We need a radio-controlled, double-sided tracked stunt car for children of six and over. They will drive it indoors on hard floors and carpet, spin it on the spot, tip it over by reversing at speed, and carry on driving whichever face is up. It will also be dropped, leaned on and pulled at. It is a dry toy and carries no load.

The 2.4 GHz handset and the USB charging lead are supplied separately and will be matched to the car. We plan to sell 50,000 cars a year. The car must suit the toy safety standards EN 71-1 and EN 62115. An adult with a screwdriver may open the battery space; a child without tools may not.

| Need | Target or limit |
|---|---|
| Length × width × height | 200 × 170 × 90 mm at most |
| Mass, ready to drive | 450 g at most |
| Clearance under the middle of the car, either face down | 15 mm at least |
| Speed on carpet | 0.9 m/s at least |
| Electrical power in steady driving | 5.8 W at most |
| Driving time per charge | 15 minutes (0.25 h) |
| Spin | On the spot, on carpet |
| Flip | By reversal at speed, on carpet or against a wall |
| Control distance | 10 m indoors |
| Fall onto a hard floor | 0.85 m |
| Child leaning on the body | 136 N |
| Pull on any outer part | 90 N |
| Widest gap leading to the drive inside | 1.5 mm |

# The design

**What the stunts ask of the drive**

The flip is the hardest demand. To lift one end, the drives must turn the body about one pair of wheels. At the 450 g limit, with axles 103 mm apart, that takes 0.45 × 9.81 × 0.0515 = 0.23 N m from both sides together. If I used the full 200 mm of length with the same wheels, the axles would be 122 mm apart and the need would be 0.27 N m. So I keep the car short.

For steady driving on carpet I allow a drag of half the weight. At the same 450 g that is 2.2 N, or 0.038 N m at each drive wheel, and I rate the drives at that. Spinning adds side scrub. With a friction coefficient of 1 it adds about 0.035 N m a side if the weight is spread along the belts, or 0.070 if it all lies under the wheels, so a spin needs 0.073 to 0.108 N m.

Spinning needs tracks that run against each other. One motor would need a reversing gear and a second actuator to do that. Two motors, one a side, need only wires.

**A body inside the track outline**

To run on either face, everything must stay inside the belts' outline. The middle of the hull reaches 22.5 mm above and below the axles. With 15 mm of clearance the belts need an outer radius of at least 37.5 mm; I take 39.2 mm. That is a 34 mm drum, a 1.2 mm belt web and 4 mm cleats.

A smooth belt would need tension to grip its wheel, and I want no tensioner. So the belt has 33 inner teeth that enter 17 pockets in each wheel. A reversal's shock of 0.2 N m pulls with 0.2 / 0.0346 = 5.8 N, which is under 0.3 MPa in a web of 17 × 1.2 mm. The belt is soft TPE for grip.

The pods sit outside the belts, so their support has to pass through the belt loop. Rotating axles would leave the pods to separate brackets. I use fixed hollow posts instead: the wheels turn on them and the pods plug into their ends. A third post stands midway.

The belts' upper runs pass 14 mm above the hull's sides (34 − 20). If they were open toward the hull, a child's finger could reach a moving belt and be drawn in where the belt meets the wheel. So each hull half has a belt guard moulded along both sides, above and below: a wall 84 mm long that reaches 34 mm from the axles, as high as the drum, and overlaps the wheels' inner flanges at its ends. The slot between guard and belt is 4.1 mm, or 5.0 mm with the belt against its outer flange, too narrow for a child's fingertip. The guards end 1.2 mm short of the belt's outer face, so the belt bears on the carpet before they do, and the middle of the car keeps its clearance.

**Thirty-four to one in three stages**

A size 130 can motor runs at 12,500 rpm unloaded. Cell, leads, bridge, cut-out and winding make about 1.8 ohm, so a stall draws 2.1 A and gives 5.1 mN m. Ratios of 10:32, 11:37 and 12:38 make 34.1:1. At 90 percent a stage the wheel gets 5.1 × 34.1 × 0.73 = 0.127 N m, so both sides give 0.25 N m. With 12:36 in the middle, which makes 30.4:1, steady driving would take 6.2 W, 0.4 W over the limit.

Two equal stages would need 12:70 at the last one. At module 0.8 that puts the pinion's outer edge 39 mm from the axle, but the drum's inside is at 32.4 mm. With three stages the last pair fits within the wheel.

For the teeth I take a shock of 0.2 N m at one wheel in a reversal. The last pair then carries 0.2 / 0.0152 = 13 N. Over a 5 mm face at module 0.8, with a form factor of 0.3, that is 11 MPa. The middle pair sees 7 N and 13 MPa. Nylon runs against acetal in every pair. Pinions of 10 to 12 teeth would be badly undercut, so they are shifted by +0.3 module and their wheels by −0.3, which keeps the standard centres.

The output shaft is headed from stainless wire, with a 3 mm hexagon for each gear. All bearings are plain and greased.

Hair and carpet fibre must stay out. The drive wheel has a closed web and a shroud that runs inside a fixed guard's lip. The gap is 0.85 mm, or 1.0 mm with the wheel's play taken to one side.

**Landing on a wheel**

A fall from 0.85 m brings 0.45 × 9.81 × 0.85 = 3.75 J. Shared by four wheels and stopped over about 5 mm of cleat and flex, it peaks at 2 × 0.94 / 0.005 = 376 N a wheel.

The force acts 12.9 mm outside the middle of the hull's seat. There the drive post is 13.4 mm outside and 9.7 mm inside, so 4,850 N mm gives about 28 MPa. Nylon takes that even when damp. But a fall on one corner can put all 3.75 J into one wheel, which makes 1,500 N and 113 MPa. That breaks nylon, so the posts need thicker walls and a glass-filled grade. The wheel's bearing, 13 mm across and 19.3 mm long, sees 1.5 MPa.

The same force tries to tilt the side frame. Its collars are trapped in the hull's seam, and a bulkhead in each hull half stands behind each wheel post, because the tilt reverses when the car lands on its other face. Nylon swells, so the centre collar locates the frame and the other notches are 0.7 mm longer.

**Pieces for 50,000 cars**

At this volume the plastic pieces are injection moulded, in tools that open straight without side slides. Hull and pod shells are ABS; frames, gear covers and gear guards are PA6; wheels and pod plates are PP. This asks for even walls, 2.2 mm in the hull and mostly 1.6 mm elsewhere, draft of 0.5 to 1.5 degrees, and gates kept off running faces. The belt is moulded as an endless ring in its fitted outline, parted at its middle.

**Supply and wiring**

In steady driving each motor takes about 0.75 A and the electronics 25 mA, so the cell gives about 1.53 A × 3.7 V = 5.7 W. A 14500 cell of 600 mAh holds 2.2 Wh, nominally 23 minutes. It is rated at 10C, 6 A, against 4.1 A with both motors stalled and 4.9 A in a reversal. It lies across the car in a bay in the hull's underside, with the receiver board above it.

The motors lie across the car, tail to tail, 5.4 mm apart. Their leads plug into the board. The slide switch in the positive supply lead cuts both drives, and no wire crosses a moving joint. A 31 mm quarter-wave aerial bends forward off the board.

Stall cut-off depends on firmware. If it fails, a car held fast overheats its motors, as the cell's 10 A trip stays closed at 4.1 A. So each motor is bought with a resettable thermal cut-out of about 0.1 ohm in its end cap, in series with the winding. There it feels the motor's heat and works without the firmware. It must carry the 1.33 to 1.8 A of a spin and open in a stall; a stall test must set its rating.

**Putting it together**

The hatch screw's insert goes into the lower hull first, then the supply harness with its grommet and switch, and the board. Each drive is built as a unit and lowered into the seam. The motors are plugged in, the upper hull goes on, and six screws are driven from below. Wheels slide on their posts, belts slide on sideways, and the outer flanges close them in. Each pod takes three screws, so a belt can be changed without opening the hull. Cell and hatch come last.

**Against the brief**

Size is met: 181.4 × 153.6 × 78.4 mm against 200 × 170 × 90. Clearance is met at 16.7 mm on both faces. Mass is too close to call: the pieces' volumes give 442 g, 8 g of it in the belt guards, and leads and the board's small parts bring it to about 445 g. Pod plates of ABS would make that 449 g. The stronger posts will add some grams to either figure. With so little to spare, the car is to be weighed, and thinner pod walls must save any excess.

Carpet speed isn't shown: 357 × (1 − 0.038 / 0.127) = 250 rpm, or 0.91 m/s against 0.9, but 0.80 m/s once the cell is down to 3.4 V. Power is 5.7 W at 3.7 V but 1.53 × 4.2 = 6.4 W on a full cell, a miss, so the firmware must limit the motors' voltage. Neither has a margin for my guess of the drag, so both are to be measured on carpet, and too low a speed calls for more efficient motors. Driving time is met on paper for steady driving, with 23 minutes nominal against 15; stunts draw more, so a mixed run is to be tested. The spin isn't proven: the motors give 0.127 N m, but 0.108 takes about 1.8 A each, and the firmware is to stop a drive after 1 s over 1.45 A. If carpet asks that much, the motors must be stronger. Control distance is to be tested.

The flip has the torque on paper at the mass limit: with the belts stopped, both sides give 0.25 N m against 0.23. While the belts still run the old way, the motors' own voltage adds to the cell's, and each draws the 2.4 A at which its bridge is chopped, so both sides give 0.25 × 2.4 / 2.1 = 0.29 N m. But with the centre of mass at axle height it also needs grip of 51.5 / 39.2 = 1.3 times the weight. Only cleats that dig into carpet or catch a wall can give that, so it is to be tested. If they can't, the axles must come closer together.

The fall is missed on paper until the posts are stronger, and is then to be tested; only the post and bearing are worked out. The 136 N lean is to be tested, on the deck and on the edge of a belt guard. So is the 90 N pull: at a pod's edge it acts 32 mm from the line of screws and levers the pod's wells in their sockets.

The gap to the gears is met, 1.0 mm at worst against 1.5. The battery hatch needs a screwdriver, as asked, but so does every charge, because the cell is unplugged for it. Neither standard can be claimed yet; both are to be tested once the cut-outs have their rating and the firmware is written.

Some weak spots stay open. There is no slip clutch. A track stopped dead may send an estimated 0.6 N m back through the gears, three times my tooth load, and that needs a test; if teeth break, a clutch must go in. With no tensioner, belt slack depends on moulding shrinkage and creep, so the first belts must be measured after ageing and the mould corrected.

One more is graver, because it can hurt a child. Stall cut-off and the stop on a lost signal depend on firmware that is still to be written, and the thermal cut-outs that stand behind it have no proven rating yet. Until they have, a car held fast may overheat its motors.

I won't release the car until the posts are stronger, the firmware is written and a stall test has set the cut-outs' rating.

design.py (build123d, millimetres) builds the pieces and their assembly, and ends with product, the parts list, where each made piece names the folder of its shop programs. Its other words: bodies: what moves as one, the first standing still; joins: how the copies of a body hold; joints: a tree, each at 0 in the pose drawn; holds_by: the pair that keeps a setting, or hand, or load; flexible: thin and springy; stops: copies that meet at the end of a range; couples: gears, screws, belts and cables; rolls: how it runs on the floor; cables: drawn only; order: each copy with the way it comes from, and how far; show: about six seconds of the product at work; along: threaded on before the wire is fixed; yearly: how many are made in a year; spec: the ratings, loads, sizes and flows of such a product; turn: leaves its place by turning; drives: what moves each axis; tolerances: datums, sizes and fits that matter, by piece. Part 1 of 2:

FILE: design.py
"""Double-sided tracked stunt car: a hull with two geared motors between two cleated belts and two side pods."""

from functools import cache
from math import acos, atan2, copysign, cos, degrees, pi, radians, sin, tan

from build123d import *


# The car runs along x. A name that ends in _Y is a distance from the centre plane.
# The pieces of one side have z pointing outward; the left side is the right one turned over about x.

# Mouldings
WALL = 1.6
RIB = 1.2
DRAFT = 1
CORE_DRAFT = 0.5  # bores, posts and ribs
LEAD_IN = 0.4
ROOT_ROUND = 0.4  # inside corners
SHUT_DRAFT = 3  # where a mould's halves shut on each other
GATE_ROOM = 0.6  # over a gate's stub

# Thread-forming screws: diameter, length, pilot hole, clearance hole, boss
CASE_SCREW = (2.6, 8, 2.1, 2.9, 5.4)
POD_SCREW = (2.3, 8, 1.85, 2.9, 4.8)
SMALL_SCREW = (2.3, 6, 1.85, 2.7, 4.8)
SWITCH_SCREW = (2.3, 5, 1.85, 2.7, 4.8)
TIP_ROOM = 1  # pilot hole beyond a screw's tip

# Track
WHEELBASE = 103
AXLE_X = WHEELBASE / 2
TRACK_Y = 56  # middle of each belt
DRUM_R = 34
BELT_WIDTH, BELT_WEB = 17, 1.2
CLEATS, CLEAT_HEIGHT, CLEAT_ROOT, CLEAT_TIP, CLEAT_ROUND = 40, 4, 5.2, 3, 0.8
TEETH, TOOTH_HEIGHT, TOOTH_ROOT, TOOTH_TIP, TOOTH_WIDTH, TOOTH_ROUND = 33, 5.5, 4.2, 1.2, 6, 0.5
TOOTH_LEAD = 0.8  # a tooth narrows by this on each side toward its tip
FIRST_CLEAT, FIRST_TOOTH = 1.5, 4  # along the upper run, from its middle
PITCH_R = DRUM_R + BELT_WEB / 2
BELT_LENGTH = 2 * WHEELBASE + 2 * pi * PITCH_R
AXLE_Z = DRUM_R + BELT_WEB + CLEAT_HEIGHT

# Wheels
FLANGE_R, FLANGE_ROUND = 36, 0.4
WHEEL_HALF = 11
DRUM_HALF = WHEEL_HALF - WALL
POCKETS, POCKET_WIDTH, POCKET_HALF, POCKET_R = 17, 5, 4.8, 27.8  # they take a tooth with the belt at either flange
HUB_D, HUB_PLAY, HUB_START, THRUST_Z, HUB_LAND = 16.4, 0.3, -9, 10.9, 2.8  # greased
HUB_REACH = THRUST_Z - GATE_ROOM  # the hub's gated end lies sunk in the outer flange's thrust collar
DISH_R, DISH_Z, SPIGOT, PILOT_PLAY = 23, 6.8, 2, 0.1  # the outer flange's middle
WEB_R, WHEEL_SCREWS = 18.5, 3
SHROUD_BORE, SHROUD_D, SHROUD_Z = 52.8, 56.6, -9.5  # the wall round the last pair of gears
KEYS, KEY_WIDTH, KEY_R, SHOULDER_R = 3, 1.4, 9.8, 12.5
WASHER_D, WASHER = 19.4, 1  # at each end of a hub
END_FLOAT = 0.3

# Pod: each oval is half its length, its end radius and its height over the pod's back
POD_Y = 68
POD_WALL = 1.7
RIM = (83.3, 32, 3.4)
RIDGE_FOOT, RIDGE_TOP = (80.2, 29.2, 3.4), (69, 25.2, 7.8)
BASIN_TOP, BASIN_FOOT = (65.7, 23.7, 7.8), (56, 19, 4.4)
PLATEAU_FOOT, PLATEAU_TOP = (55.2, 18.2, 4.4), (47.5, 13.9, 8.8)
FLOOR_TOP, FLOOR_FOOT = (42.3, 9.6, 8.8), (38.9, 6.2, 5.7)
POD_ROUND, RIM_ROUND, POD_BLEND = 0.7, 1, 0.3
PANEL_LENGTH, PANEL_WIDTH, PANEL_OFFSET, PANEL_FLOOR, PANEL_DRAFT = 47.5, 5.2, 19.3, 4.2, 10
DIAMONDS, DIAMOND_PITCH, DIAMOND_WIDTH, DIAMOND_LENGTH, DIAMOND_HEIGHT = 7, 6, 2.6, 3.6, 0.5
DASHES, DASH_PITCH, DASH_LENGTH, DASH_WIDTH, DASH_OFFSET, DASH_DEPTH = 7, 10.2, 6.4, 2.2, 11.6, 0.6
RINGS, RING_PITCH, RING_D, RING_BORE, RING_HEIGHT = 5, 15.1, 9.8, 7.2, 0.9
LINK_WIDTH, LINK_HEIGHT = 2, 0.6
MOUTH_D, MOUTH_FLOOR, MOUTH_DISH, MOUTH_DRAFT = 12, 3.9, 0.6, 8
WELL_BORE = 6.5
WELL_D, WELL_PLAY = 9.4, 0.6
END_WELL_Y = 58.8
CENTRE_WELL_Y = 44
PLATE_PLAY = 0.3
PLATE_Y = POD_Y + RIM[2] - POD_WALL - WALL
WELLS = ((-AXLE_X, END_WELL_Y), (0, CENTRE_WELL_Y), (AXLE_X, END_WELL_Y))

# Gear train, 34.1:1. Each stage is module, pinion teeth, wheel teeth
FIRST, SECOND, THIRD = (0.5, 10, 32), (0.5, 11, 37), (0.8, 12, 38)
PRESSURE_ANGLE, SHIFT, BACKLASH = 20, 0.3, 0.2  # shift and backlash in modules
# The centres are the standard ones. With all plays taken up the three contact ratios are 1.3, 1.25 and 1.2
SHAFT_X = -AXLE_X + THIRD[0] * (THIRD[1] + THIRD[2]) / 2
PIN_X = SHAFT_X + SECOND[0] * (SECOND[1] + SECOND[2]) / 2
MOTOR_X = PIN_X + FIRST[0] * (FIRST[1] + FIRST[2]) / 2
GEAR_PLAY, GEAR_PRESS = 0.1, 0.04  # on the diameter, for all that sets a centre distance
SPINDLE_PRESS, SPINDLE_BAND, HEX_PRESS = 0.06, [-0.04, 0.025], 0.1  # the motor pinion's bore with its limits, and the output pinion's
COMPOUND_GATE, SHAFT_GEAR_GATE = 3.6, 4.6  # across the ring gates on the hub ends that face the cover
RUN = 0.2  # other play on the diameter
GEAR_WEB, GEAR_RIM = 1.4, 1.4
MOTOR_PINION_FACE = 7
COMPOUND_Y, COMPOUND_PAD, COMPOUND_FACE, COMPOUND_LENGTH, COMPOUND_HUB = 31.8, 0.3, 3, 8, 5
SHAFT_GEAR_Y, SHAFT_GEAR_START, SHAFT_GEAR_FACE, SHAFT_GEAR_LENGTH, SHAFT_GEAR_HUB = 31.8, 3.9, 3.6, 8, 6.2
OUTPUT_PINION_Y, OUTPUT_PINION_FACE = 46.3, 6.3
WHEEL_GEAR_FACE, WHEEL_GEAR_HUB = 5, 19.8
SHAFT_Y, SHAFT_HEX, SHAFT_CHAMFER = 26.2, 3, 0.3  # the hexagon across its flats
INNER_JOURNAL, OUTER_JOURNAL, SHAFT_COLLAR_D, SHAFT_COLLAR = 2.8, 4.5, 6, 0.8
SHAFT_COLLAR_Y = SHAFT_GEAR_Y + SHAFT_GEAR_LENGTH
SHAFT_STEPS = [y - SHAFT_Y for y in (SHAFT_GEAR_Y + LEAD_IN, SHAFT_COLLAR_Y, SHAFT_COLLAR_Y + SHAFT_COLLAR, OUTPUT_PINION_Y, OUTPUT_PINION_Y + OUTPUT_PINION_FACE)]
PIN_D, PIN_LENGTH, PIN_Y, PIN_PLAY, PIN_END_PLAY = 2, 16, 27, 0.15, 0.3  # ISO 2338

# Size 130 can motor
MOTOR_D, MOTOR_FLATS, MOTOR_LENGTH = 20.1, 15.1, 25
NOSE_D, NOSE_LENGTH, TAIL_D, TAIL_LENGTH = 6.15, 1.7, 9.9, 2.3
SPINDLE_D, SPINDLE_LENGTH = 2, 9.4
ARMATURE_D, ARMATURE_SPAN, AIR_GAP = 12.4, (-17, -3), 0.3
TAG_WIDTH, TAG_HEIGHT, TAG_THICKNESS, TAG_OFFSET, TAG_Z = 2.4, 3, 0.4, 3, -23.5
DISC_D, DISC_THICKNESS, DISC_Z, LEG_D, LEG_OFFSET = 5.2, 2, -18, 0.5, 2.1

# Side frame and gear cover
FRAME_Y, COVER_Y = 41.6, 31.6
MOTOR_Y = COVER_Y - WALL
MOTOR_PINION_Y = MOTOR_Y + SPINDLE_LENGTH - MOTOR_PINION_FACE  # pressed on until the platen meets the spindle's end
BAR_R, BAR_DEPTH, BRACES, BRACE_PITCH = 8.5, 5, 2, 16
CASE_REAR, CASE_FRONT, CASE_HALF, CASE_CORNER = -45, 12.5, 12.5, 3.5
CASE_SCREWS = ((-41.5, 9), (-41.5, -9), (9, 0))
DOWELS, DOWEL_D, DOWEL_LENGTH, DOWEL_BOSS = ((9, 9), (-24.5, -10)), 1.8, 2.5, 4.2
POST_D, POST_BORE, COLLAR_D = 13, 9.8, 16
COLLAR_Y = TRACK_Y + HUB_START - END_FLOAT - WASHER
INNER_BOSS, OUTER_BOSS, PIN_BOSS = 6, 7.6, 4.6  # round the greased bearings and the pin
SLEEVE_LENGTH, SLEEVE_PLAY, MOTOR_HOLE = 13, 0.15, 7  # the motor goes in with its pinion on
CRUSH_D, CRUSH_LENGTH, CRUSH_PITCH = 1.4, 9, 7  # ribs that centre the can by its flats

# Gear guard
GUARD_WALL, GUARD_LIP, GUARD_GAP = 1.3, 4, 0.7
GUARD_SEAT, GUARD_PRESS = 13.4, 0.08
GUARD_D = SHROUD_D + 2 * (GUARD_GAP + GUARD_WALL)

# Hull, split at the axles
HULL_Y, HULL_WALL, HULL_DRAFT, HULL_ROUND, NOSE_R = 44.2, 2.2, 1.5, 5, 13.5
UPPER, LOWER = (20, 20), (22.5, 38)  # height, and half the length of the flat
DECK_LENGTH, DECK_HEIGHT = 40, 22.5
DECK_WIDTH, DECK_CORNER, DECK_SLOPE = 70, 5, 40
STRAKES, STRAKE_PITCH, STRAKE_X, STRAKE_LENGTH, STRAKE_WIDTH, STRAKE_HEIGHT = 5, 9, 39, 22, 2.2, 0.6
TONGUE, TONGUE_HEIGHT, SEAM_PLAY = 1, 1.2, 0.2
NOTCH_SLACK = 0.7  # the centre collar locates a frame; its other notches are this much longer, for nylon swells
HULL_SCREWS = [(x, side * y, seat) for x, y, seat in ((-50, 25, 4.5), (-28, 18, 9), (50, 25, 4.5)) for side in (-1, 1)]
HEAD_ROOM = 5.6  # bore for a screw's head
STOP_GAP, STOP_PITCH, STOP_Z, TAIL_GAP = 0.1, 3.6, 1.5, 0.4  # ribs behind the frames and the motors
BULKHEAD_X, BULKHEAD = 45.8, 1.4  # a wall behind each wheel post, from there to the nose
CRADLE_Y, CRADLE_Z, CRADLE_WIDTH, CRADLE_GAP = 19, 10.2, 14, 0.15  # saddles round the motors' sleeves
BELT_GUARD_Y, BELT_GUARD_LENGTH, BELT_GUARD = 42.7, 84, 1.8  # walls beside the belts, as high as the drums
BELT_GUARD_ROOT, BELT_GUARD_CORNER, BELT_GUARD_ROUND = 10, 0.7, 0.3  # the root lies within the hull's side

# Battery bay and hatch
CELL_D, CELL_LENGTH = 14.5, 52.5  # size 14500 in its sleeve, with the protection board
BAY_REAR, BAY_FRONT, BAY_Y, BAY_ROOF, BAY_CORNER = 3.8, 27.6, 27, -4.4, 1.5
CELL_X, DIVIDER_X, DIVIDER_Y, DIVIDER_HEIGHT, DIVIDER = 11.2, 19.7, 13.5, 11, 1.8
HATCH_REAR, HATCH_FRONT, HATCH_Y, HATCH_CORNER, HATCH_WALL, HATCH_PLAY = 0.8, 34.5, 30, 3, 2, 0.25
EAR_X, EAR_D, EAR_DEPTH, EAR_DRAFT, EAR_CUP = -5.4, 9.4, 4.2, 5, 6.2
TAB_Y, TAB_WIDTH, TAB_ROOT, TAB_REACH, TAB_THICKNESS = 21, 8, 2, 2.4, 1.4
GRIPS, GRIP_PITCH, GRIP_LENGTH, GRIP_WIDTH, GRIP_DEPTH = 4, 5.5, 44, 2, 0.4
PAD_LENGTH, PAD_WIDTH, PAD, PAD_CORNER = 40, 10, 2.5, 2
HATCH_GATE_X, GATE_NOTCH = (HATCH_REAR + HATCH_FRONT) / 2, 5  # the seat is notched at the hatch's gate
HATCH_Z = -LOWER[0]
CELL_Z = HATCH_Z + HATCH_WALL + CELL_D / 2
PLUG_X, PLUG_Y, LEAD_HOLE_Y, LEAD_HOLE = 23.8, 8.5, -20.6, (6.4, 11.6)
RISER_Y, RISER_PITCH = -24, 2.8  # where the two supply leads leave the bay
GROMMET_BRIM, GROMMET_HEAD, GROMMET_SQUEEZE, GROMMET_SLIT = 0.8, 2.4, 0.2, 1

# The hatch's captive M3 screw with its retaining washer and brass insert
CAPTIVE_D, CAPTIVE_LENGTH, CAPTIVE_THREAD, CAPTIVE_NECK, CAPTIVE_HOLE = 3, 10, 3.5, 2.2, 3.3
RETAINER_D, RETAINER_BORE, RETAINER, RETAINER_ROOM = 6, 2.3, 0.5, 0.3
INSERT_D, INSERT_LENGTH, INSERT_BOSS = 4, 4, 8
EAR_Z = HATCH_Z + EAR_DEPTH
INSERT_Z = EAR_Z - WALL + CAPTIVE_LENGTH - CAPTIVE_THREAD + INSERT_LENGTH

# The cell's XT30 connector
XT, XT_WALL, XT_KEY, XT_NOSE, XT_BACK = (5.2, 10.2), 0.6, 1.6, 6, 6
BULLET_D, BULLET_PITCH, CONTACT_GRIP = 2, 5, 0.04

# Miniature 6 A slide switch with two ears and a long knob, which ends level with the belly
SWITCH_X, SWITCH_Z, SWITCH_TRAVEL, SWITCH_HOLES = 44, -12.5, 2.3, 19
SWITCH_CASE, SWITCH_PLATE, KNOB, KNOB_LENGTH = (6.6, 12.7, 6.4), (6.6, 24, 0.5), 3.9, 10
LUG, LUG_PITCH = (2, 0.8, 4), 4.7
DIMPLE, DIMPLE_Z, DIMPLE_CORNER, DIMPLE_DRAFT = (11.5, 28), -19, 4.5, 20  # room for a fingertip on each side of the knob

# Receiver board and its JST XH plugs
BOARD, BOARD_CORNER, BOARD_X, BOARD_Z = (28, 44, 1.2), 1.5, 17, 2.8
BOARD_HOLES, BOARD_REST = ((-10, 16.5), (-10, -16.5)), 9
SOCKETS_X, SOCKETS_Y, BOARD_REST_LENGTH = -9.5, 9, 24
POLE_PITCH, POLE, POLE_HOLE, POLE_LENGTH, POLE_HEIGHT = 2.5, 0.64, 1, 3.4, 6
SOCKET, SOCKET_WALL, SOCKET_FLOOR, SOCKET_OFFSET, PLUG_HEIGHT = (5.75, 7.4, 7), 0.75, 2, 0.5, 9.8
AERIAL, AERIAL_D, AERIAL_CORE, AERIAL_HOLE = (12, 19.1), 1, 0.4, 0.6
AERIAL_LENGTH, AERIAL_RISE, AERIAL_BEND = 31, 5.5, 3  # a quarter wave at 2.4 GHz
WIRE_D = 1.4  # 24 AWG to the motors, thin-walled 22 AWG for the supply

# The supply's JST VH side-entry header and plug; lengths run forward from the header's legs
SUPPLY_X, SUPPLY_PITCH, SUPPLY_HOLE = 2, 3.96, 1.7
VH_POLE, VH_POLE_Z, VH_POLE_END, VH_LEG = 1.14, 3.7, 14.9, 3.7
VH_WIDTH, VH_HEIGHT, VH_WAFER, VH_PLUG_END = 7.86, 8.5, (4, 7.2), 20.4
VH_LOCK_WIDTH, VH_LOCK_END, VH_LOCK = 5.8, 13.4, 1.2

ON_FLOOR = (Align.CENTER, Align.CENTER, Align.MIN)


def lean(height, angle):
    """How far a drafted face moves over its height."""
    return abs(height) * tan(radians(angle))


def turned(*corners):
    """A round body about z, from the (radius, z) corners of its section."""
    with BuildPart() as body:
        with BuildSketch(Plane.XZ):
            with BuildLine():
                Polyline(*corners, close=True)
            make_face()
        revolve(axis=Axis.Z)
    return body.part


def peg(d, start, end, draft=CORE_DRAFT):
    """A round of diameter d at start that narrows toward end; a negative draft widens it."""
    return turned((0, start), (d / 2, start), (d / 2 - lean(end - start, draft), end), (0, end))


def cored(d, start, end, draft=CORE_DRAFT):
    """A hole of diameter d, with a lead-in at its mouth (start); bearings and seats have no draft."""
    throat = start + copysign(LEAD_IN, end - start)
    return turned((0, start), (d / 2 + LEAD_IN, start), (d / 2, throat), (d / 2 - lean(end - throat, draft), end), (0, end))


def pad(length, width, corner, start, end, draft=DRAFT):
    """A rounded block of that size at start that narrows toward end; a negative draft widens it."""
    with BuildPart() as body:
        for z, less in ((start, 0), (end, lean(end - start, draft))):
            with BuildSketch(Plane.XY.offset(z)):
                RectangleRounded(length - 2 * less, width - 2 * less, max(corner - less, 0.2))
        loft(ruled=True)
    return body.part


def rib(length, start, end, thickness=RIB):
    """A rib along y, of that length and thickness at its free edge (start), drafted toward its root (end)."""
    with BuildPart() as body:
        with BuildSketch(Plane.XY.offset(start)):
            Rectangle(thickness, length)
        extrude(amount=end - start, taper=-CORE_DRAFT)
    return body.part


def level(body, *heights):
    """The edges that lie at these heights."""
    return body.part.edges().filter_by(lambda e: any(all(abs(e.position_at(t).Z - z) < 0.01 for t in (0, 0.5, 1)) for z in heights))


def roots(body, *heights):
    """The inside corners among them."""
    return level(body, *heights).filter_by(Edge.is_interior)


# Belt and wheels


def on_belt(s):
    """The place s along the belt's pitch line from the middle of the upper run; its y points outward."""
    half, s = divmod((s + AXLE_X) % BELT_LENGTH, BELT_LENGTH / 2)
    wrap = degrees(max(s - WHEELBASE, 0) / PITCH_R)
    return Rot(0, 0, 180 * half) * Pos(min(s, WHEELBASE) - AXLE_X, 0) * Rot(0, 0, -wrap) * Pos(0, PITCH_R)


def belt_lug(root, tip, height, radius, width, draft, lead=0):
    """A cleat or tooth that stands on the web, drafted both ways from the belt's middle; lead bevels its ends."""
    with BuildPart() as lug:
        with BuildSketch() as section:
            with Locations((0, BELT_WEB / 2)):
                Polygon((-root / 2, -BELT_WEB / 2), (root / 2, -BELT_WEB / 2), (root / 2, 0), (tip / 2, height), (-tip / 2, height), (-root / 2, 0), align=None)
            fillet(section.vertices().group_by(Axis.Y)[-1], radius)
        extrude(amount=width / 2, taper=draft)
        if lead:
            with BuildSketch(Plane.YZ):
                with Locations((BELT_WEB / 2, width / 2)):
                    Polygon((0, 0), (height, -lead), (2 * height, 0), align=None)
            extrude(amount=root, both=True, mode=Mode.SUBTRACT)
        mirror(about=Plane.XY)
    return lug.part


def make_belt():
    cleat = belt_lug(CLEAT_ROOT, CLEAT_TIP, CLEAT_HEIGHT, CLEAT_ROUND, BELT_WIDTH, CORE_DRAFT)
    tooth = belt_lug(TOOTH_ROOT, TOOTH_TIP, TOOTH_HEIGHT, TOOTH_ROUND, TOOTH_WIDTH, DRAFT, TOOTH_LEAD)
    with BuildPart() as belt:
        with BuildSketch():
            SlotCenterToCenter(WHEELBASE, 2 * (DRUM_R + BELT_WEB))
        extrude(amount=BELT_WIDTH / 2, taper=CORE_DRAFT)
        with BuildSketch():
            SlotCenterToCenter(WHEELBASE, 2 * DRUM_R)
        extrude(amount=BELT_WIDTH / 2, taper=-CORE_DRAFT, mode=Mode.SUBTRACT)
        mirror(about=Plane.XY)
        with Locations(*[on_belt(FIRST_CLEAT + k * BELT_LENGTH / CLEATS) for k in range(CLEATS)]):
            add(cleat)
        with Locations(*[on_belt(FIRST_TOOTH + k * BELT_LENGTH / TEETH) * Rot(0, 0, 180) for k in range(TEETH)]):
            add(tooth)
    return belt.part


@cache
def tooth_pockets():
    """The slots that take the belt's teeth; they are open toward the outer flange, so the belt slides on."""
    depth = FLANGE_R - POCKET_R
    with BuildPart() as pockets:
        with PolarLocations(POCKET_R + depth / 2, POCKETS):
            add(pad(depth, POCKET_WIDTH, 1, -WALL, WHEEL_HALF, -CORE_DRAFT))
            add(pad(depth, POCKET_WIDTH, 1, -WALL, -POCKET_HALF, SHUT_DRAFT))
    return pockets.part


def round_flange(wheel, z):
    """The edges of the flange whose outer face lies at z."""
    circles = wheel.edges().filter_by(GeomType.CIRCLE)
    return [e for e in circles if e.radius > FLANGE_R - FLANGE_ROUND or e.radius > DRUM_R - 2 * WALL and abs(e.center().Z - z) < FLANGE_ROUND]


def make_wheel():
    """Inner flange, slotted drum, closed web with the gears' shroud, and the hub that turns on the post; the belt's middle is z = 0."""
    _, _, pilot, _, boss = CASE_SCREW
    bore, inner = POST_D + HUB_PLAY, DRUM_R - WALL
    shoulder, tail, taper = HUB_START + WHEEL_GEAR_FACE, HUB_D / 2 - lean(HUB_REACH, CORE_DRAFT), lean(DRUM_HALF, DRAFT)
    with BuildPart() as wheel:
        add(turned((0, 0), (inner, 0), (inner + taper, DRUM_HALF), (DRUM_R - taper - LEAD_IN, DRUM_HALF), (DRUM_R - taper, DRUM_HALF - LEAD_IN),
                   (DRUM_R + taper, -DRUM_HALF), (FLANGE_R, -DRUM_HALF), (FLANGE_R, -WHEEL_HALF), (inner + taper, -WHEEL_HALF), (inner, -WALL), (0, -WALL)))
        fillet(round_flange(wheel, -WHEEL_HALF), FLANGE_ROUND)
        add(peg(SHROUD_D, -WALL, SHROUD_Z, DRAFT))
        add(peg(SHROUD_BORE, -WALL, SHROUD_Z, -DRAFT), mode=Mode.SUBTRACT)
        fillet(roots(wheel, -WALL, -DRUM_HALF), ROOT_ROUND)
        add(tooth_pockets(), mode=Mode.SUBTRACT)
        add(turned((0, HUB_REACH), (tail - LEAD_IN, HUB_REACH), (tail, HUB_REACH - LEAD_IN), (HUB_D / 2, 0), (HUB_D / 2 + lean(shoulder, DRAFT), -WALL),
                   (HUB_D / 2, shoulder), (HUB_D / 2, shoulder - HUB_LAND), (HUB_D / 2 - LEAD_IN, HUB_START), (0, HUB_START)))
        with PolarLocations(0, KEYS, start_angle=90):
            with Locations((0, SHOULDER_R / 2)):
                add(rib(SHOULDER_R, shoulder, -WALL / 2, KEY_WIDTH + LEAD_IN))
            with Locations((0, KEY_R / 2)):
                add(rib(KEY_R, HUB_START, shoulder + WALL / 2, KEY_WIDTH))
        add(cored(bore, HUB_START, HUB_REACH), mode=Mode.SUBTRACT)
        with PolarLocations(WEB_R, WHEEL_SCREWS):
            add(peg(boss, DISH_Z, 0, -DRAFT))
            add(cored(pilot, DISH_Z, -WALL), mode=Mode.SUBTRACT)
        fillet(roots(wheel, 0), ROOT_ROUND)
    return wheel.part


def make_wheel_flange():
    """The outer flange: a spigot steadies the drum's ends, its dished middle takes the screws' heads, and a collar runs on the thrust washer."""
    spigot, bore = DRUM_R - WALL - PILOT_PLAY / 2, HUB_D + PILOT_PLAY
    foot, brim, tip = DISH_R, DISH_R + DRUM_HALF - DISH_Z, DRUM_HALF - SPIGOT
    taper = lean(THRUST_Z - DISH_Z - WALL, DRAFT)
    with BuildPart() as flange:
        add(turned((bore / 2, DISH_Z + LEAD_IN), (bore / 2 + LEAD_IN, DISH_Z), (foot + WALL / 2, DISH_Z), (brim + WALL / 2, DRUM_HALF), (spigot - RIB - LEAD_IN / 2, DRUM_HALF), (spigot - RIB, tip),
                   (spigot - LEAD_IN / 2, tip), (spigot, DRUM_HALF), (FLANGE_R, DRUM_HALF), (FLANGE_R, WHEEL_HALF), (brim, WHEEL_HALF),
                   (foot, DISH_Z + WALL), (WASHER_D / 2, DISH_Z + WALL), (WASHER_D / 2 - taper, THRUST_Z), (bore / 2 + taper, THRUST_Z), (bore / 2, DISH_Z + WALL)))
        fillet(round_flange(flange, WHEEL_HALF), FLANGE_ROUND)
        fillet([e for e in roots(flange, DRUM_HALF, DISH_Z + WALL) if e.radius < spigot - RIB], ROOT_ROUND)
        with PolarLocations(WEB_R, WHEEL_SCREWS):
            add(peg(CASE_SCREW[3], DISH_Z, DISH_Z + WALL, 0), mode=Mode.SUBTRACT)
    return flange.part


def make_thrust_washer():
    with BuildPart() as washer:
        with BuildSketch():
            Circle(WASHER_D / 2)
            Circle((POST_D + HUB_PLAY) / 2, mode=Mode.SUBTRACT)
        extrude(amount=WASHER)
    return washer.part


# Pod


def oval_step(foot, top, inset, way):
    """The slope between two ovals, moved by inset into the plastic; way is 1 for a rise, -1 for a hollow."""
    aside = way * inset * 0.35
    with BuildPart() as step:
        for half_length, radius, height in (foot, top):
            with BuildSketch(Plane.XY.offset(height - inset)):
                SlotOverall(2 * (half_length - aside), 2 * (radius - aside))
        loft(ruled=True)
    return step.part


@cache
def pod_form(inset=0):
    """The pod's stepped body; with an inset, the same body that far under its skin."""
    half_length, radius, height = RIM
    with BuildPart() as form:
        with BuildSketch():
            SlotOverall(2 * (half_length - inset), 2 * (radius - inset))
        extrude(amount=height - inset, taper=DRAFT)
        add(oval_step(RIDGE_FOOT, RIDGE_TOP, inset, 1))
        add(oval_step(BASIN_FOOT, BASIN_TOP, inset, -1), mode=Mode.SUBTRACT)
        add(oval_step(PLATEAU_FOOT, PLATEAU_TOP, inset, 1))
        add(oval_step(FLOOR_FOOT, FLOOR_TOP, inset, -1), mode=Mode.SUBTRACT)
        if not inset:
            fillet(level(form, RIDGE_TOP[2], PLATEAU_TOP[2]), POD_ROUND)
            fillet(form.faces().filter_by(Plane.XY).group_by(Axis.Z)[1][0].outer_wire().edges(), RIM_ROUND)
            fillet(roots(form, RIDGE_FOOT[2], BASIN_FOOT[2], FLOOR_FOOT[2]), POD_ROUND)
    return form.part


@cache
def pod_hollows(grow=0):
    """The two panels and the three screw wells, which are sunk into the pod's face; grown, the plastic behind them."""
    top, shoulder = PLATEAU_TOP[2] + RING_HEIGHT, MOUTH_FLOOR - MOUTH_DISH
    with BuildPart() as hollows:
        with BuildSketch(Plane.XY.offset(PANEL_FLOOR - grow)):
            with GridLocations(0, 2 * PANEL_OFFSET, 1, 2):
                SlotOverall(PANEL_LENGTH + 1.5 * grow, PANEL_WIDTH + 1.5 * grow)
        extrude(amount=top - PANEL_FLOOR + grow, taper=-PANEL_DRAFT)
        for x, end_y in WELLS:
            floor, bore = end_y - POD_Y + WALL - grow, WELL_BORE / 2 + grow * (WELL_D - WELL_BORE) / (2 * WALL)
            neck = shoulder - grow if x else FLOOR_FOOT[2] - grow
            section = [(0, floor), (bore - lean(neck - floor, CORE_DRAFT), floor), (bore, neck)]
            if x:
                section += [(MOUTH_D / 2 + grow / 2, neck if grow else MOUTH_FLOOR), (MOUTH_D / 2 + grow + lean(top - MOUTH_FLOOR, MOUTH_DRAFT), top), (0, top)]
            else:
                section += [(bore + lean(top - neck, CORE_DRAFT), top), (0, top)]
            with Locations((x, 0)):
                add(turned(*section))
        if not grow:
            fillet(level(hollows, PANEL_FLOOR, MOUTH_FLOOR, shoulder), POD_BLEND)
    return hollows.part


def bead(width, height, angle, radius):
    """The section of a raised line with a round top, blended into the face y = 0."""
    with BuildSketch() as section:
        Trapezoid(width, height, angle, align=(Align.CENTER, Align.MIN))
        fillet(section.vertices().group_by(Axis.Y)[-1], radius)
        Rectangle(width + 2 * POD_BLEND, POD_BLEND, align=(Align.CENTER, Align.MAX))
        fillet(section.vertices().group_by(Axis.Y)[1].sort_by(Axis.X)[1:-1], POD_BLEND)
    return section.sketch


def make_pod_shell():
    floor, plateau = FLOOR_FOOT[2], PLATEAU_TOP[2]
    with BuildPart() as backing:
        add(pod_form(POD_WALL / 2))
        with Locations((0, 0, -POD_Y)):
            Box(2 * RIM[0], 2 * RIM[1], POD_Y, align=ON_FLOOR)
        add(pod_hollows(WALL), mode=Mode.INTERSECT)
    with BuildPart() as ring:
        with BuildSketch(Plane.XZ):
            with Locations(((RING_D + RING_BORE) / 4, floor)):
                add(bead((RING_D - RING_BORE) / 2, RING_HEIGHT, 80, RING_HEIGHT / 2))
        revolve(axis=Axis.Z)
    with BuildPart() as link:
        with BuildSketch(Plane.YZ):
            with Locations((0, floor)):
                add(bead(LINK_WIDTH, LINK_HEIGHT, 60, POD_ROUND))
        extrude(amount=(RING_PITCH - (RING_D + RING_BORE) / 2) / 2, both=True)
    with BuildPart() as pod:
        add(pod_form())
        add(pod_form(POD_WALL), mode=Mode.SUBTRACT)
        fillet(roots(pod, RIM[2] - POD_WALL), ROOT_ROUND)
        add(backing.part)
        add(pod_hollows(), mode=Mode.SUBTRACT)
        fillet([e for e in pod.edges(Select.NEW) if e.center().Z > MOUTH_FLOOR and Vector(e.center().X, e.center().Y).length > RING_D], POD_BLEND)
        with BuildSketch(Plane.XY.offset(PANEL_FLOOR)):
            with GridLocations(DIAMOND_PITCH, 2 * PANEL_OFFSET, DIAMONDS, 2):
                Polygon((DIAMOND_WIDTH / 2, 0), (0, DIAMOND_LENGTH / 2), (-DIAMOND_WIDTH / 2, 0), (0, -DIAMOND_LENGTH / 2))
        extrude(amount=DIAMOND_HEIGHT, taper=20)
        with BuildSketch(Plane.XY.offset(plateau)):
            with GridLocations(DASH_PITCH, 2 * DASH_OFFSET, DASHES, 2):
                RectangleRounded(DASH_LENGTH, DASH_WIDTH, DASH_WIDTH / 3)
        extrude(amount=-DASH_DEPTH, taper=30, mode=Mode.SUBTRACT)
        fillet([e for e in level(pod, plateau, plateau - DASH_DEPTH) if e in pod.edges(Select.LAST)], POD_BLEND)
        with GridLocations(RING_PITCH, 0, RINGS, 1):
            add(ring.part)
        with GridLocations(RING_PITCH, 0, RINGS - 1, 1):
            add(link.part)
        for x, end_y in WELLS:
            with Locations((x, 0, end_y - POD_Y)):
                Cylinder(POD_SCREW[3] / 2, WALL, align=ON_FLOOR, mode=Mode.SUBTRACT)
    return pod.part


def make_pod_plate():
    """Closes the pod's back; it is clamped between the shell and the ends of the posts"""
    less = POD_WALL + PLATE_PLAY
    with BuildPart() as plate:
        with BuildSketch():
            SlotOverall(2 * (RIM[0] - less), 2 * (RIM[1] - less))
            with Locations(*[(x, 0) for x, _ in WELLS]):
                Circle((WELL_D + WELL_PLAY) / 2, mode=Mode.SUBTRACT)
        extrude(amount=WALL)
        chamfer(plate.faces().sort_by(Axis.Z)[-1].edges(), LEAD_IN)
    return plate.part


# Gears


def gear_outline(stage, pinion):
    """The involute teeth of a stage's pinion or wheel, with round roots; one tooth points along x."""
    module, teeth, shift = stage[0], stage[1 if pinion else 2], SHIFT if pinion else -SHIFT
    angle, pitch_r = radians(PRESSURE_ANGLE), module * teeth / 2
    base_r, tip_r, root_r = pitch_r * cos(angle), pitch_r + module * (1 + shift), pitch_r - module * (1.25 - shift)
    start_r = max(base_r, root_r + 0.35 * module)
    involute = lambda a: tan(a) - a
    half = lambda r: (pi / 2 + 2 * shift * tan(angle) - BACKLASH / 2) / teeth + involute(angle) - involute(acos(base_r / r))
    polar = lambda r, a: (r * cos(a), r * sin(a))
    flank, step = (start_r, (start_r + tip_r) / 2, tip_r), 2 * pi / teeth
    with BuildSketch() as outline:
        with BuildLine():
            for a in (k * step for k in range(teeth)):
                ThreePointArc(*[polar(r, a - half(r)) for r in flank])
                Line(polar(tip_r, a - half(tip_r)), polar(tip_r, a + half(tip_r)))
                ThreePointArc(*[polar(r, a + half(r)) for r in flank[::-1]])
                ThreePointArc(polar(start_r, a + half(start_r)), polar(root_r, a + step / 2), polar(start_r, a + step - half(start_r)))
        make_face()
    return outline.sketch


def coring(stage, hub_d, start, face):
    """The two ring-shaped hollows that leave a wheel its hub, web and rim."""
    rim_r, depth = stage[0] * (stage[2] / 2 - 1.25 - SHIFT) - GEAR_RIM, (face - GEAR_WEB) / 2
    slope = lean(depth, 10)
    with BuildPart() as ring:
        add(turned((hub_d / 2, 0), (rim_r, 0), (rim_r - slope, depth), (hub_d / 2 + slope, depth)))
        fillet(ring.edges().filter_by(GeomType.CIRCLE).group_by(Axis.Z)[-1], ROOT_ROUND)
    return [Pos(0, 0, start) * ring.part, Pos(0, 0, start + face) * Rot(180, 0, 0) * ring.part]


def hexagon(flats, start, end):
    with BuildPart() as body:
        with BuildSketch(Plane.XY.offset(start)):
            RegularPolygon(flats / 2, 6, major_radius=False)
        extrude(amount=end - start)
    return body.part


def hex_bore(flats, start, end):
    """A hexagonal bore with a lead-in at its mouth (start)."""
    with BuildPart() as bore:
        add(hexagon(flats, start, end))
        add(peg(flats + 2 * LEAD_IN, start, start + copysign(2 * LEAD_IN, end - start), 45))
    return bore.part


def make_motor_pinion():
    with BuildPart() as gear:
        extrude(gear_outline(FIRST, True), MOTOR_PINION_FACE)
        add(cored(SPINDLE_D - SPINDLE_PRESS, 0, MOTOR_PINION_FACE, 0), mode=Mode.SUBTRACT)
    return gear.part


def make_compound_gear():
    with BuildPart() as gear:
        extrude(Pos(0, 0, COMPOUND_PAD) * gear_outline(FIRST, False), COMPOUND_FACE)
        add(coring(FIRST, COMPOUND_HUB, COMPOUND_PAD, COMPOUND_FACE)[0], mode=Mode.SUBTRACT)
        Cylinder(COMPOUND_HUB / 2, COMPOUND_PAD, align=ON_FLOOR)
        extrude(Pos(0, 0, COMPOUND_PAD + COMPOUND_FACE) * gear_outline(SECOND, True), COMPOUND_LENGTH - COMPOUND_PAD - COMPOUND_FACE)
        add(cored(PIN_D + GEAR_PLAY, COMPOUND_LENGTH, 0, 0), mode=Mode.SUBTRACT)
    return gear.part


def make_shaft_gear():
    """Slides on the shaft's inner hexagon, captive between its collar and the gear cover."""
    with BuildPart() as gear:
        extrude(Pos(0, 0, SHAFT_GEAR_START) * gear_outline(SECOND, False), SHAFT_GEAR_FACE)
        add(coring(SECOND, SHAFT_GEAR_HUB, SHAFT_GEAR_START, SHAFT_GEAR_FACE), mode=Mode.SUBTRACT)
        add(peg(SHAFT_GEAR_HUB, SHAFT_GEAR_START, 0))
        add(peg(SHAFT_GEAR_HUB, SHAFT_GEAR_START + SHAFT_GEAR_FACE, SHAFT_GEAR_LENGTH))
        add(hex_bore(SHAFT_HEX + GEAR_PLAY / 2, SHAFT_GEAR_LENGTH, 0), mode=Mode.SUBTRACT)
    return gear.part


def make_output_pinion():
    """Pressed on the shaft's outer hexagon, down to its shoulder."""
    with BuildPart() as gear:
        extrude(gear_outline(THIRD, True), OUTPUT_PINION_FACE)
        add(hex_bore(SHAFT_HEX - HEX_PRESS, 0, OUTPUT_PINION_FACE), mode=Mode.SUBTRACT)
    return gear.part


def make_wheel_gear():
    """A toothed ring that slides on the drive wheel's three keys, captive between their shoulders and the inner thrust washer.
    Its gates face the wheel's web, between the shoulders; the hub's taper leads it on."""
    with BuildPart() as gear:
        extrude(gear_outline(THIRD, False), WHEEL_GEAR_FACE)
        add(coring(THIRD, WHEEL_GEAR_HUB, 0, WHEEL_GEAR_FACE), mode=Mode.SUBTRACT)
        with BuildSketch():
            with PolarLocations(KEY_R - RUN, KEYS, start_angle=180):
                Circle(KEY_WIDTH / 2 + RIB)
        extrude(amount=WHEEL_GEAR_FACE)
        Cylinder((HUB_D + GEAR_PLAY) / 2, WHEEL_GEAR_FACE, align=ON_FLOOR, mode=Mode.SUBTRACT)
        with BuildSketch():
            with PolarLocations(0, KEYS, start_angle=180):
                Rectangle(KEY_R + RUN, KEY_WIDTH + RUN, align=(Align.MIN, Align.CENTER))
        extrude(amount=WHEEL_GEAR_FACE, mode=Mode.SUBTRACT)
    return gear.part


def make_output_shaft():
    """Inner journal, hexagon, collar, outer journal and a second hexagon; its inner end stands free for the press's anvil."""
    inner, collar, journal, shoulder, end = SHAFT_STEPS
    tip = SHAFT_HEX / 2 - SHAFT_CHAMFER
    with BuildPart() as shaft:
        add(hexagon(SHAFT_HEX, shoulder, end))
        add(turned((0, shoulder), (SHAFT_HEX, shoulder), (SHAFT_HEX, end - SHAFT_HEX + tip), (tip, end), (0, end)), mode=Mode.INTERSECT)
        add(peg(OUTER_JOURNAL, journal, shoulder, 0))
        add(peg(SHAFT_COLLAR_D, collar, journal, 0))
        add(hexagon(SHAFT_HEX, inner, collar))
        add(peg(INNER_JOURNAL, 0, inner, 0))
        chamfer(shaft.edges().group_by(Axis.Z)[0], SHAFT_CHAMFER)
    return shaft.part


# Side frame and gear cover


def post(end_y, guarded):
    """A hollow post with its collar, or with the seat for a gear guard. A pod's well plugs into its end and is screwed to the boss under the socket."""
    _, length, pilot, _, boss = POD_SCREW
    collar, top, seat = COLLAR_Y - FRAME_Y, PLATE_Y - FRAME_Y, end_y - FRAME_Y
    foot, socket = seat - (length - WALL + TIP_ROOM), (WELL_D + WELL_PLAY) / 2
    tip = POST_D / 2 - lean(top - collar, CORE_DRAFT)
    root = (GUARD_SEAT if guarded else COLLAR_D) / 2
    return turned(
        (POST_BORE / 2, 0), (root, 0), (root - lean(collar, CORE_DRAFT), collar), (POST_D / 2, collar),
        (tip, top - LEAD_IN), (tip - LEAD_IN, top), (socket + LEAD_IN / 2, top), (socket, top - LEAD_IN),
        (socket - lean(top - seat, CORE_DRAFT), seat), (pilot / 2 + LEAD_IN, seat), (pilot / 2, seat - LEAD_IN), (pilot / 2 - lean(seat - foot, CORE_DRAFT), foot),
        (boss / 2, foot), (boss / 2 + lean(seat - WALL - foot, DRAFT), seat - WALL), (POST_BORE / 2 - lean(seat - WALL, DRAFT), seat - WALL))


def make_side_frame():
    """The outer half of a gear case, on a bar that carries two wheel posts and the pod's centre post"""
    _, length, pilot, _, boss = CASE_SCREW
    rim, case_x, case_length = COVER_Y - FRAME_Y, (CASE_REAR + CASE_FRONT) / 2, CASE_FRONT - CASE_REAR
    pin_end, bearing = PIN_Y + PIN_LENGTH - FRAME_Y, (SHAFT_COLLAR_Y + SHAFT_COLLAR + RUN - FRAME_Y, OUTPUT_PINION_Y - END_FLOAT - FRAME_Y)
    brace = Vector(BRACE_PITCH, 2 * BAR_R - 3 * WALL)
    with BuildPart() as frame:
        with BuildSketch():
            SlotCenterToCenter(WHEELBASE, 2 * BAR_R)
        extrude(amount=-BAR_DEPTH, taper=DRAFT)
        with BuildSketch(Plane.XY.offset(-WALL)):
            SlotCenterToCenter(WHEELBASE, 2 * (BAR_R - WALL))
        extrude(amount=-BAR_DEPTH, taper=-DRAFT, mode=Mode.SUBTRACT)
        with Locations((case_x, 0)):
            add(pad(case_length, 2 * CASE_HALF, CASE_CORNER, 0, rim, CORE_DRAFT))
            add(pad(case_length - 2 * WALL, 2 * (CASE_HALF - WALL), CASE_CORNER - WALL, -WALL, rim, -CORE_DRAFT), mode=Mode.SUBTRACT)
        fillet(roots(frame, -WALL), ROOT_ROUND)
        for k in range(BRACES):
            with Locations(Pos(CASE_FRONT + (k + 0.5) * BRACE_PITCH - WALL / 2, 0) * Rot(0, 0, (-1) ** k * degrees(atan2(brace.X, brace.Y)))):
                add(rib(brace.length + RIB, LEAD_IN - BAR_DEPTH, -WALL))
        with Locations(*CASE_SCREWS):
            add(peg(boss, rim, -WALL, -CORE_DRAFT))
            add(cored(pilot, rim, rim + length - WALL + TIP_ROOM), mode=Mode.SUBTRACT)
        with Locations(*DOWELS):
            add(peg(DOWEL_BOSS, rim, -WALL, -CORE_DRAFT))
            add(cored(DOWEL_D + PIN_PLAY, rim, -WALL - LEAD_IN), mode=Mode.SUBTRACT)
        for x, end_y in WELLS:
            with Locations((x, 0)):
                add(peg(POST_BORE, 0, -WALL, -DRAFT), mode=Mode.SUBTRACT)
                add(post(end_y, x < 0))
        with Locations((SHAFT_X, 0)):
            add(peg(OUTER_BOSS, 0, bearing[1]))
            add(peg(SHAFT_COLLAR_D + 2 * RUN, -WALL, bearing[0]), mode=Mode.SUBTRACT)
            add(cored(OUTER_JOURNAL + GEAR_PLAY, *bearing, 0), mode=Mode.SUBTRACT)
        with Locations((PIN_X, 0)):
            add(peg(PIN_BOSS, 0, pin_end + RIB))
            add(cored(PIN_D - GEAR_PRESS, -WALL, pin_end, 0), mode=Mode.SUBTRACT)
        fillet(roots(frame, 0), ROOT_ROUND)
    return frame.part


def can_outline(grow=0):
    """The section of the motor's can, with its flats toward x."""
    with BuildSketch() as outline:
        Circle(MOTOR_D / 2 + grow)
        Rectangle(MOTOR_FLATS + 2 * grow, 2 * MOTOR_D, mode=Mode.INTERSECT)
    return outline.sketch


def make_gear_cover():
    """The inner half of a gear case, with the motor's sleeve and the inner bearings, whose mouths are sunk to clear the gears' gates"""
    back, shaft_end, pin_end = Pos(MOTOR_X, 0, -WALL), SHAFT_Y - COVER_Y, PIN_Y - PIN_END_PLAY - COVER_Y
    with BuildPart() as cover:
        with Locations(((CASE_REAR + CASE_FRONT) / 2, 0)):
            add(pad(CASE_FRONT - CASE_REAR, 2 * CASE_HALF, CASE_CORNER, 0, -WALL))
        extrude(back * can_outline(SLEEVE_PLAY + WALL), -SLEEVE_LENGTH, taper=DRAFT)
        extrude(back * can_outline(SLEEVE_PLAY), -SLEEVE_LENGTH, taper=-CORE_DRAFT, mode=Mode.SUBTRACT)
        with Locations((MOTOR_X, 0)):
            add(peg(MOTOR_HOLE, 0, -WALL, 0), mode=Mode.SUBTRACT)
        with Locations((SHAFT_X, 0)):
            add(peg(INNER_BOSS, -WALL, shaft_end))
            add(peg(SHAFT_GEAR_GATE + 2 * RUN, 0, -GATE_ROOM, DRAFT), mode=Mode.SUBTRACT)
            add(cored(INNER_JOURNAL + GEAR_PLAY, -GATE_ROOM, shaft_end, 0), mode=Mode.SUBTRACT)
        with Locations((PIN_X, 0)):
            add(peg(PIN_BOSS, -WALL, pin_end - RIB))
            add(peg(COMPOUND_GATE + 2 * RUN, 0, -GATE_ROOM, DRAFT), mode=Mode.SUBTRACT)
            add(cored(PIN_D + GEAR_PLAY / 2, -GATE_ROOM, pin_end, 0), mode=Mode.SUBTRACT)
        fillet(roots(cover, -WALL, -GATE_ROOM), ROOT_ROUND)
        with Locations(back):
            with GridLocations(MOTOR_FLATS + CRUSH_D - GEAR_PRESS, CRUSH_PITCH, 2, 2):
                add(turned((0, 0), (CRUSH_D / 2, 0), (CRUSH_D / 2, CRUSH_D - CRUSH_LENGTH), (CRUSH_D / 5, -CRUSH_LENGTH), (0, -CRUSH_LENGTH)))
        with Locations(*CASE_SCREWS):
            add(peg(CASE_SCREW[3], 0, -WALL, 0), mode=Mode.SUBTRACT)
        with Locations(*DOWELS):
            add(peg(DOWEL_D, 0, DOWEL_LENGTH, 3))
    return cover.part


def make_gear_guard():
    """Closes the drive wheel's shroud, which runs inside its lip. Its hub is pressed on the post down to the frame and lies in the
    hull's seam, and the shaft's bearing boss clocks it; z = 0 is the face that bears the thrust washer"""
    foot = FRAME_Y - COLLAR_Y
    with BuildPart() as guard:
        add(peg(GUARD_D, -GUARD_WALL, GUARD_LIP))
        add(peg(SHROUD_D + 2 * GUARD_GAP, 0, GUARD_LIP, -DRAFT), mode=Mode.SUBTRACT)
        fillet(roots(guard, 0), ROOT_ROUND)
        add(peg(COLLAR_D, -GUARD_WALL, foot))
        add(cored(GUARD_SEAT - GUARD_PRESS, foot, 0), mode=Mode.SUBTRACT)
        with Locations((SHAFT_X + AXLE_X, 0)):
            add(cored(OUTER_BOSS + RUN, -GUARD_WALL, 0, 0), mode=Mode.SUBTRACT)
    return guard.part


# Hull


@cache
def hull_form(shape, inset=0):
    """One half of the hull over its seam: a flat, a sweep down to each round nose, and drafted sides."""
    height, flat = shape
    run, drop = AXLE_X - flat, height - NOSE_R
    sweep_drop = (run**2 - drop**2) / (2 * drop)
    meet, nose, side = atan2(sweep_drop, run), NOSE_R - inset, HULL_Y - inset
    blend = (AXLE_X + nose * cos(meet), nose * sin(meet))
    with BuildPart() as form:
        with BuildSketch(Plane.XZ):
            with BuildLine():
                Polyline((AXLE_X + nose, 0), (0, 0), (0, height - inset), (flat, height - inset))
                TangentArc((flat, height - inset), blend, tangent=(1, 0))
                RadiusArc(blend, (AXLE_X + nose, 0), nose)
            make_face()
            mirror(about=Plane.YZ)
        extrude(amount=HULL_Y + 1, both=True)
        with BuildSketch(Plane.YZ):
            Trapezoid(2 * side, height + 1, 90 - HULL_DRAFT, align=(Align.CENTER, Align.MIN))
        extrude(amount=WHEELBASE, both=True, mode=Mode.INTERSECT)
        sides = form.faces().sort_by(Axis.Y)
        fillet([e for face in (sides[0], sides[-1]) for e in face.edges() if e.center().Z > 1], HULL_ROUND - inset)
    return form.part


def seam(shape, inset):
    """The hull's outline at the seam."""
    return hull_form(shape, inset).faces().sort_by(Axis.Z)[0]

def deck(inset=0):
    """The raised middle of the upper hull."""
    less = inset * tan(radians(45 - DECK_SLOPE / 2))
    return pad(DECK_LENGTH - 2 * less, DECK_WIDTH - 2 * less, DECK_CORNER - less, DECK_HEIGHT - inset, UPPER[0] - inset - 1, -DECK_SLOPE)


@cache
def frame_notches():
    """The seats in the seam for each frame's collars and bearing bosses."""
    with BuildPart() as notches:
        for side in (-1, 1):
            with BuildSketch(Plane.XZ.offset(side * HULL_Y)):
                for x, d in [(x, COLLAR_D) for x, _ in WELLS] + [(SHAFT_X, OUTER_BOSS + RUN), (PIN_X, PIN_BOSS + RUN)]:
                    with Locations((x, 0)):
                        if x:
                            SlotCenterToCenter(NOTCH_SLACK, d + SEAM_PLAY)
                        else:
                            Circle((d + SEAM_PLAY) / 2)
            extrude(amount=2 * HULL_WALL, both=True)
    return notches.part


def stop_ribs(way):
    """Buttressed bulkheads that keep the frames upright against the hull's sides, and ribs that keep the motors in their sleeves;
    way is 1 in the upper hull."""
    edge, root, face = way * STOP_Z, way * (DECK_HEIGHT + 1), FRAME_Y - BAR_DEPTH - STOP_GAP
    slope = lean(root - edge, CORE_DRAFT)
    sleeve = MOTOR_D / 2 + SLEEVE_PLAY + WALL - lean(MOTOR_Y - CRADLE_Y - RIB / 2, DRAFT)
    with BuildPart() as ribs:
        with Locations(*[Pos(MOTOR_X, side * CRADLE_Y) * Rot(0, 0, 90) for side in (-1, 1)]):
            add(rib(CRADLE_WIDTH, way * CRADLE_Z, root))
        with Locations(Pos(MOTOR_X, 0) * Rot(90, 0, 0)):
            Cylinder(sleeve + CRADLE_GAP, 2 * MOTOR_Y, mode=Mode.SUBTRACT)
        for x, y, seat in HULL_SCREWS:
            if abs(x) > -CASE_REAR:
                inner, outer = abs(y) + RIB, face - BULKHEAD / 2
                with Locations((x, copysign((inner + outer) / 2, y))):
                    with GridLocations(STOP_PITCH, 0, 2, 1):
                        add(rib(outer - inner, seat + LEAD_IN if way > 0 else edge + way * LEAD_IN, root))
                section = ((face - BULKHEAD, edge), (face - LEAD_IN, edge), (face, edge + 2 * way * LEAD_IN), (face + slope, root), (face - BULKHEAD - slope, root))
                with BuildSketch(Plane((copysign(BULKHEAD_X, x), 0, 0), x_dir=(0, 1, 0), z_dir=(1, 0, copysign(lean(1, DRAFT), way * x)))):
                    Polygon(*[(copysign(u, y), v) for u, v in section][::int(copysign(1, y)) * way], align=None)
                extrude(amount=2 * NOSE_R, dir=(x, 0, 0))
        with Locations((MOTOR_X, 0)):
            add(rib(2 * (MOTOR_Y - MOTOR_LENGTH - TAIL_LENGTH - TAIL_GAP), edge, root))
    return ribs.part


def belt_guards(way):
    """Walls on the hull's sides that keep fingers out of the belts' loops between the wheels; way is 1 in the upper hull."""
    with BuildPart() as guards:
        with Locations((0, -BELT_GUARD_Y), (0, BELT_GUARD_Y)):
            add(pad(BELT_GUARD_LENGTH, BELT_GUARD, BELT_GUARD_CORNER, way * BELT_GUARD_ROOT, way * DRUM_R, CORE_DRAFT))
        fillet(level(guards, way * DRUM_R), BELT_GUARD_ROUND)
    return guards.part


def make_upper_hull():
    _, _, pilot, _, boss = CASE_SCREW
    with BuildPart() as room:
        add(hull_form(UPPER, HULL_WALL))
        add(deck(HULL_WALL))
        for x, y, seat in HULL_SCREWS:
            with Locations((x, y)):
                add(peg(boss, seat, DECK_HEIGHT, -DRAFT).cut(cored(pilot, seat, DECK_HEIGHT)), mode=Mode.SUBTRACT)
            fillet([e for e in room.edges(Select.LAST) if e.bounding_box().min.Z > seat + WALL and e.length > pi * boss], ROOT_ROUND)
        add(stop_ribs(1), mode=Mode.SUBTRACT)
    with BuildPart() as strakes:
        with BuildSketch():
            with GridLocations(2 * STRAKE_X, STRAKE_PITCH, 2, STRAKES):
                SlotOverall(STRAKE_LENGTH, STRAKE_WIDTH)
        extrude(amount=DECK_HEIGHT)
        add(hull_form(UPPER, -STRAKE_HEIGHT), mode=Mode.INTERSECT)
    with BuildPart() as hull:
        add(deck())
        fillet(hull.edges().group_by(Axis.Z)[-1], HULL_WALL)
        add(hull_form(UPPER))
        add(strakes.part)
        add(belt_guards(1))
        add(room.part, mode=Mode.SUBTRACT)
        extrude(seam(UPPER, HULL_WALL - TONGUE - SEAM_PLAY), TONGUE_HEIGHT + SEAM_PLAY, dir=(0, 0, 1), mode=Mode.SUBTRACT)
        add(frame_notches(), mode=Mode.SUBTRACT)
    return hull.part


def hatch_outline(grow=0):
    with BuildSketch() as outline:
        with Locations(((HATCH_REAR + HATCH_FRONT) / 2, 0)):
            RectangleRounded(HATCH_FRONT - HATCH_REAR + 2 * grow, 2 * (HATCH_Y + grow), HATCH_CORNER + grow)
        with Locations((EAR_X / 2 + HATCH_REAR, 0)):
            SlotCenterToCenter(2 * HATCH_REAR - EAR_X, EAR_D + 2 * (LEAD_IN + grow))
    return outline.sketch


@cache
def lower_hollows(grow=0):
    """Battery bay, hatch seat, switch dimple with the knob's slot, and screw wells, sunk into the underside; grown, the plastic behind them."""
    below = HATCH_Z - 1
    with BuildPart() as hollows:
        with Locations(((BAY_REAR + BAY_FRONT) / 2, 0)):
            add(pad(BAY_FRONT - BAY_REAR + 2 * grow, 2 * (BAY_Y + grow), BAY_CORNER + grow, BAY_ROOF + grow, below, -DRAFT))
        extrude(Pos(0, 0, below) * hatch_outline(HATCH_PLAY + grow), 1 + HATCH_WALL + grow)
        with Locations((HATCH_GATE_X, HATCH_Y)):
            add(pad(GATE_NOTCH + 2 * grow, 2 * (GATE_ROOM + grow), LEAD_IN + grow, HATCH_Z + HATCH_WALL + grow, below, -DRAFT))
        with Locations((EAR_X, 0)):
            add(peg(EAR_D + 2 * (HATCH_PLAY + grow), HATCH_Z + HATCH_WALL, EAR_Z + grow, EAR_DRAFT))
        with Locations((SWITCH_X, 0)):
            add(pad(DIMPLE[0] + 2 * grow, DIMPLE[1] + 2 * grow, DIMPLE_CORNER + grow, DIMPLE_Z + grow, below, -DIMPLE_DRAFT))
            add(pad(KNOB + 1 + 2 * grow, KNOB + SWITCH_TRAVEL + 1 + 2 * grow, LEAD_IN + grow, SWITCH_Z, DIMPLE_Z, -DRAFT))
        for x, y, seat in HULL_SCREWS:
            with Locations((x, y)):
                add(peg(HEAD_ROOM + 2 * grow, seat - WALL + grow, below, -DRAFT))
    return hollows.part


@cache
def tab_slots():
    """Openings in the hatch's seat, through which its tabs reach over the skin."""
    rear, front = BAY_FRONT + WALL + 2 * HATCH_PLAY, HATCH_FRONT + HATCH_PLAY
    with BuildPart() as slots:
        for end, floor in ((front, HATCH_Z + HATCH_WALL), (LOWER[1] - HATCH_PLAY, HATCH_Z + HULL_WALL)):
            with Locations(*[((rear + end) / 2, side * TAB_Y, floor) for side in (-1, 1)]):
                Box(end - rear, TAB_WIDTH + 4 * HATCH_PLAY, 2 * WALL, align=ON_FLOOR)
    return slots.part


def make_lower_hull():
    roof, insert_floor = BAY_ROOF + WALL, INSERT_Z - INSERT_LENGTH - TIP_ROOM
    switch_screws = [(SWITCH_X, side * SWITCH_HOLES / 2) for side in (-1, 1)]
    board_screws = [(BOARD_X + x, y) for x, y in BOARD_HOLES]
    with BuildPart() as inside:
        add(mirror(hull_form(LOWER, HULL_WALL / 2), Plane.XY, mode=Mode.PRIVATE))
        Box(2 * WHEELBASE, 2 * HULL_Y, DECK_HEIGHT, align=ON_FLOOR)
    with BuildPart() as fittings:
        add(lower_hollows(WALL))
        add(stop_ribs(-1))
        with Locations((EAR_X, 0)):
            add(peg(INSERT_BOSS, INSERT_Z, EAR_Z, -DRAFT))
        with Locations(*switch_screws):
            add(peg(SWITCH_SCREW[4], SWITCH_Z, DIMPLE_Z, -DRAFT))
        with Locations(*board_screws):
            add(peg(SMALL_SCREW[4], BOARD_Z, BAY_ROOF, -DRAFT))
        with Locations((BOARD_X + BOARD_REST, 0)):
            add(rib(BOARD_REST_LENGTH, BOARD_Z, BAY_ROOF))
        add(inside.part, mode=Mode.INTERSECT)
    with BuildPart() as hull:
        add(mirror(hull_form(LOWER), Plane.XY, mode=Mode.PRIVATE))
        add(belt_guards(-1))
        add(mirror(hull_form(LOWER, HULL_WALL), Plane.XY, mode=Mode.PRIVATE), mode=Mode.SUBTRACT)
        extrude(seam(LOWER, HULL_WALL - TONGUE).cut(seam(LOWER, HULL_WALL)), TONGUE_HEIGHT, dir=(0, 0, 1))
        add(frame_notches(), mode=Mode.SUBTRACT)
        add(fittings.part)
        add(lower_hollows(), mode=Mode.SUBTRACT)
        add(tab_slots(), mode=Mode.SUBTRACT)
        with Locations((DIVIDER_X, 0)):
            add(rib(2 * DIVIDER_Y, BAY_ROOF - DIVIDER_HEIGHT, BAY_ROOF, DIVIDER))
        fillet(roots(hull, BAY_ROOF, roof), ROOT_ROUND)
        with Locations((PLUG_X, LEAD_HOLE_Y)):
            add(pad(*LEAD_HOLE, BAY_CORNER, BAY_ROOF, roof, 0), mode=Mode.SUBTRACT)
            add(pad(*LEAD_HOLE, BAY_CORNER, roof - LEAD_IN, roof, -45), mode=Mode.SUBTRACT)
        with Locations((EAR_X, 0)):
            add(peg(RETAINER_D + 2 * RETAINER_ROOM, EAR_Z, EAR_Z + RETAINER + RETAINER_ROOM), mode=Mode.SUBTRACT)
            add(cored(CAPTIVE_HOLE + RUN, EAR_Z + RETAINER + RETAINER_ROOM, insert_floor), mode=Mode.SUBTRACT)
            add(cored(INSERT_D, INSERT_Z, insert_floor, 0), mode=Mode.SUBTRACT)
        for places, screw, top, grip in ((switch_screws, SWITCH_SCREW, SWITCH_Z, SWITCH_PLATE[2]), (board_screws, SMALL_SCREW, BOARD_Z, BOARD[2])):
            with Locations(*places):
                add(cored(screw[2], top, top - screw[1] + grip - TIP_ROOM), mode=Mode.SUBTRACT)
        with Locations(*[(x, y, seat - WALL) for x, y, seat in HULL_SCREWS]):
            Cylinder(CASE_SCREW[3] / 2, WALL, align=ON_FLOOR, mode=Mode.SUBTRACT)
    return hull.part
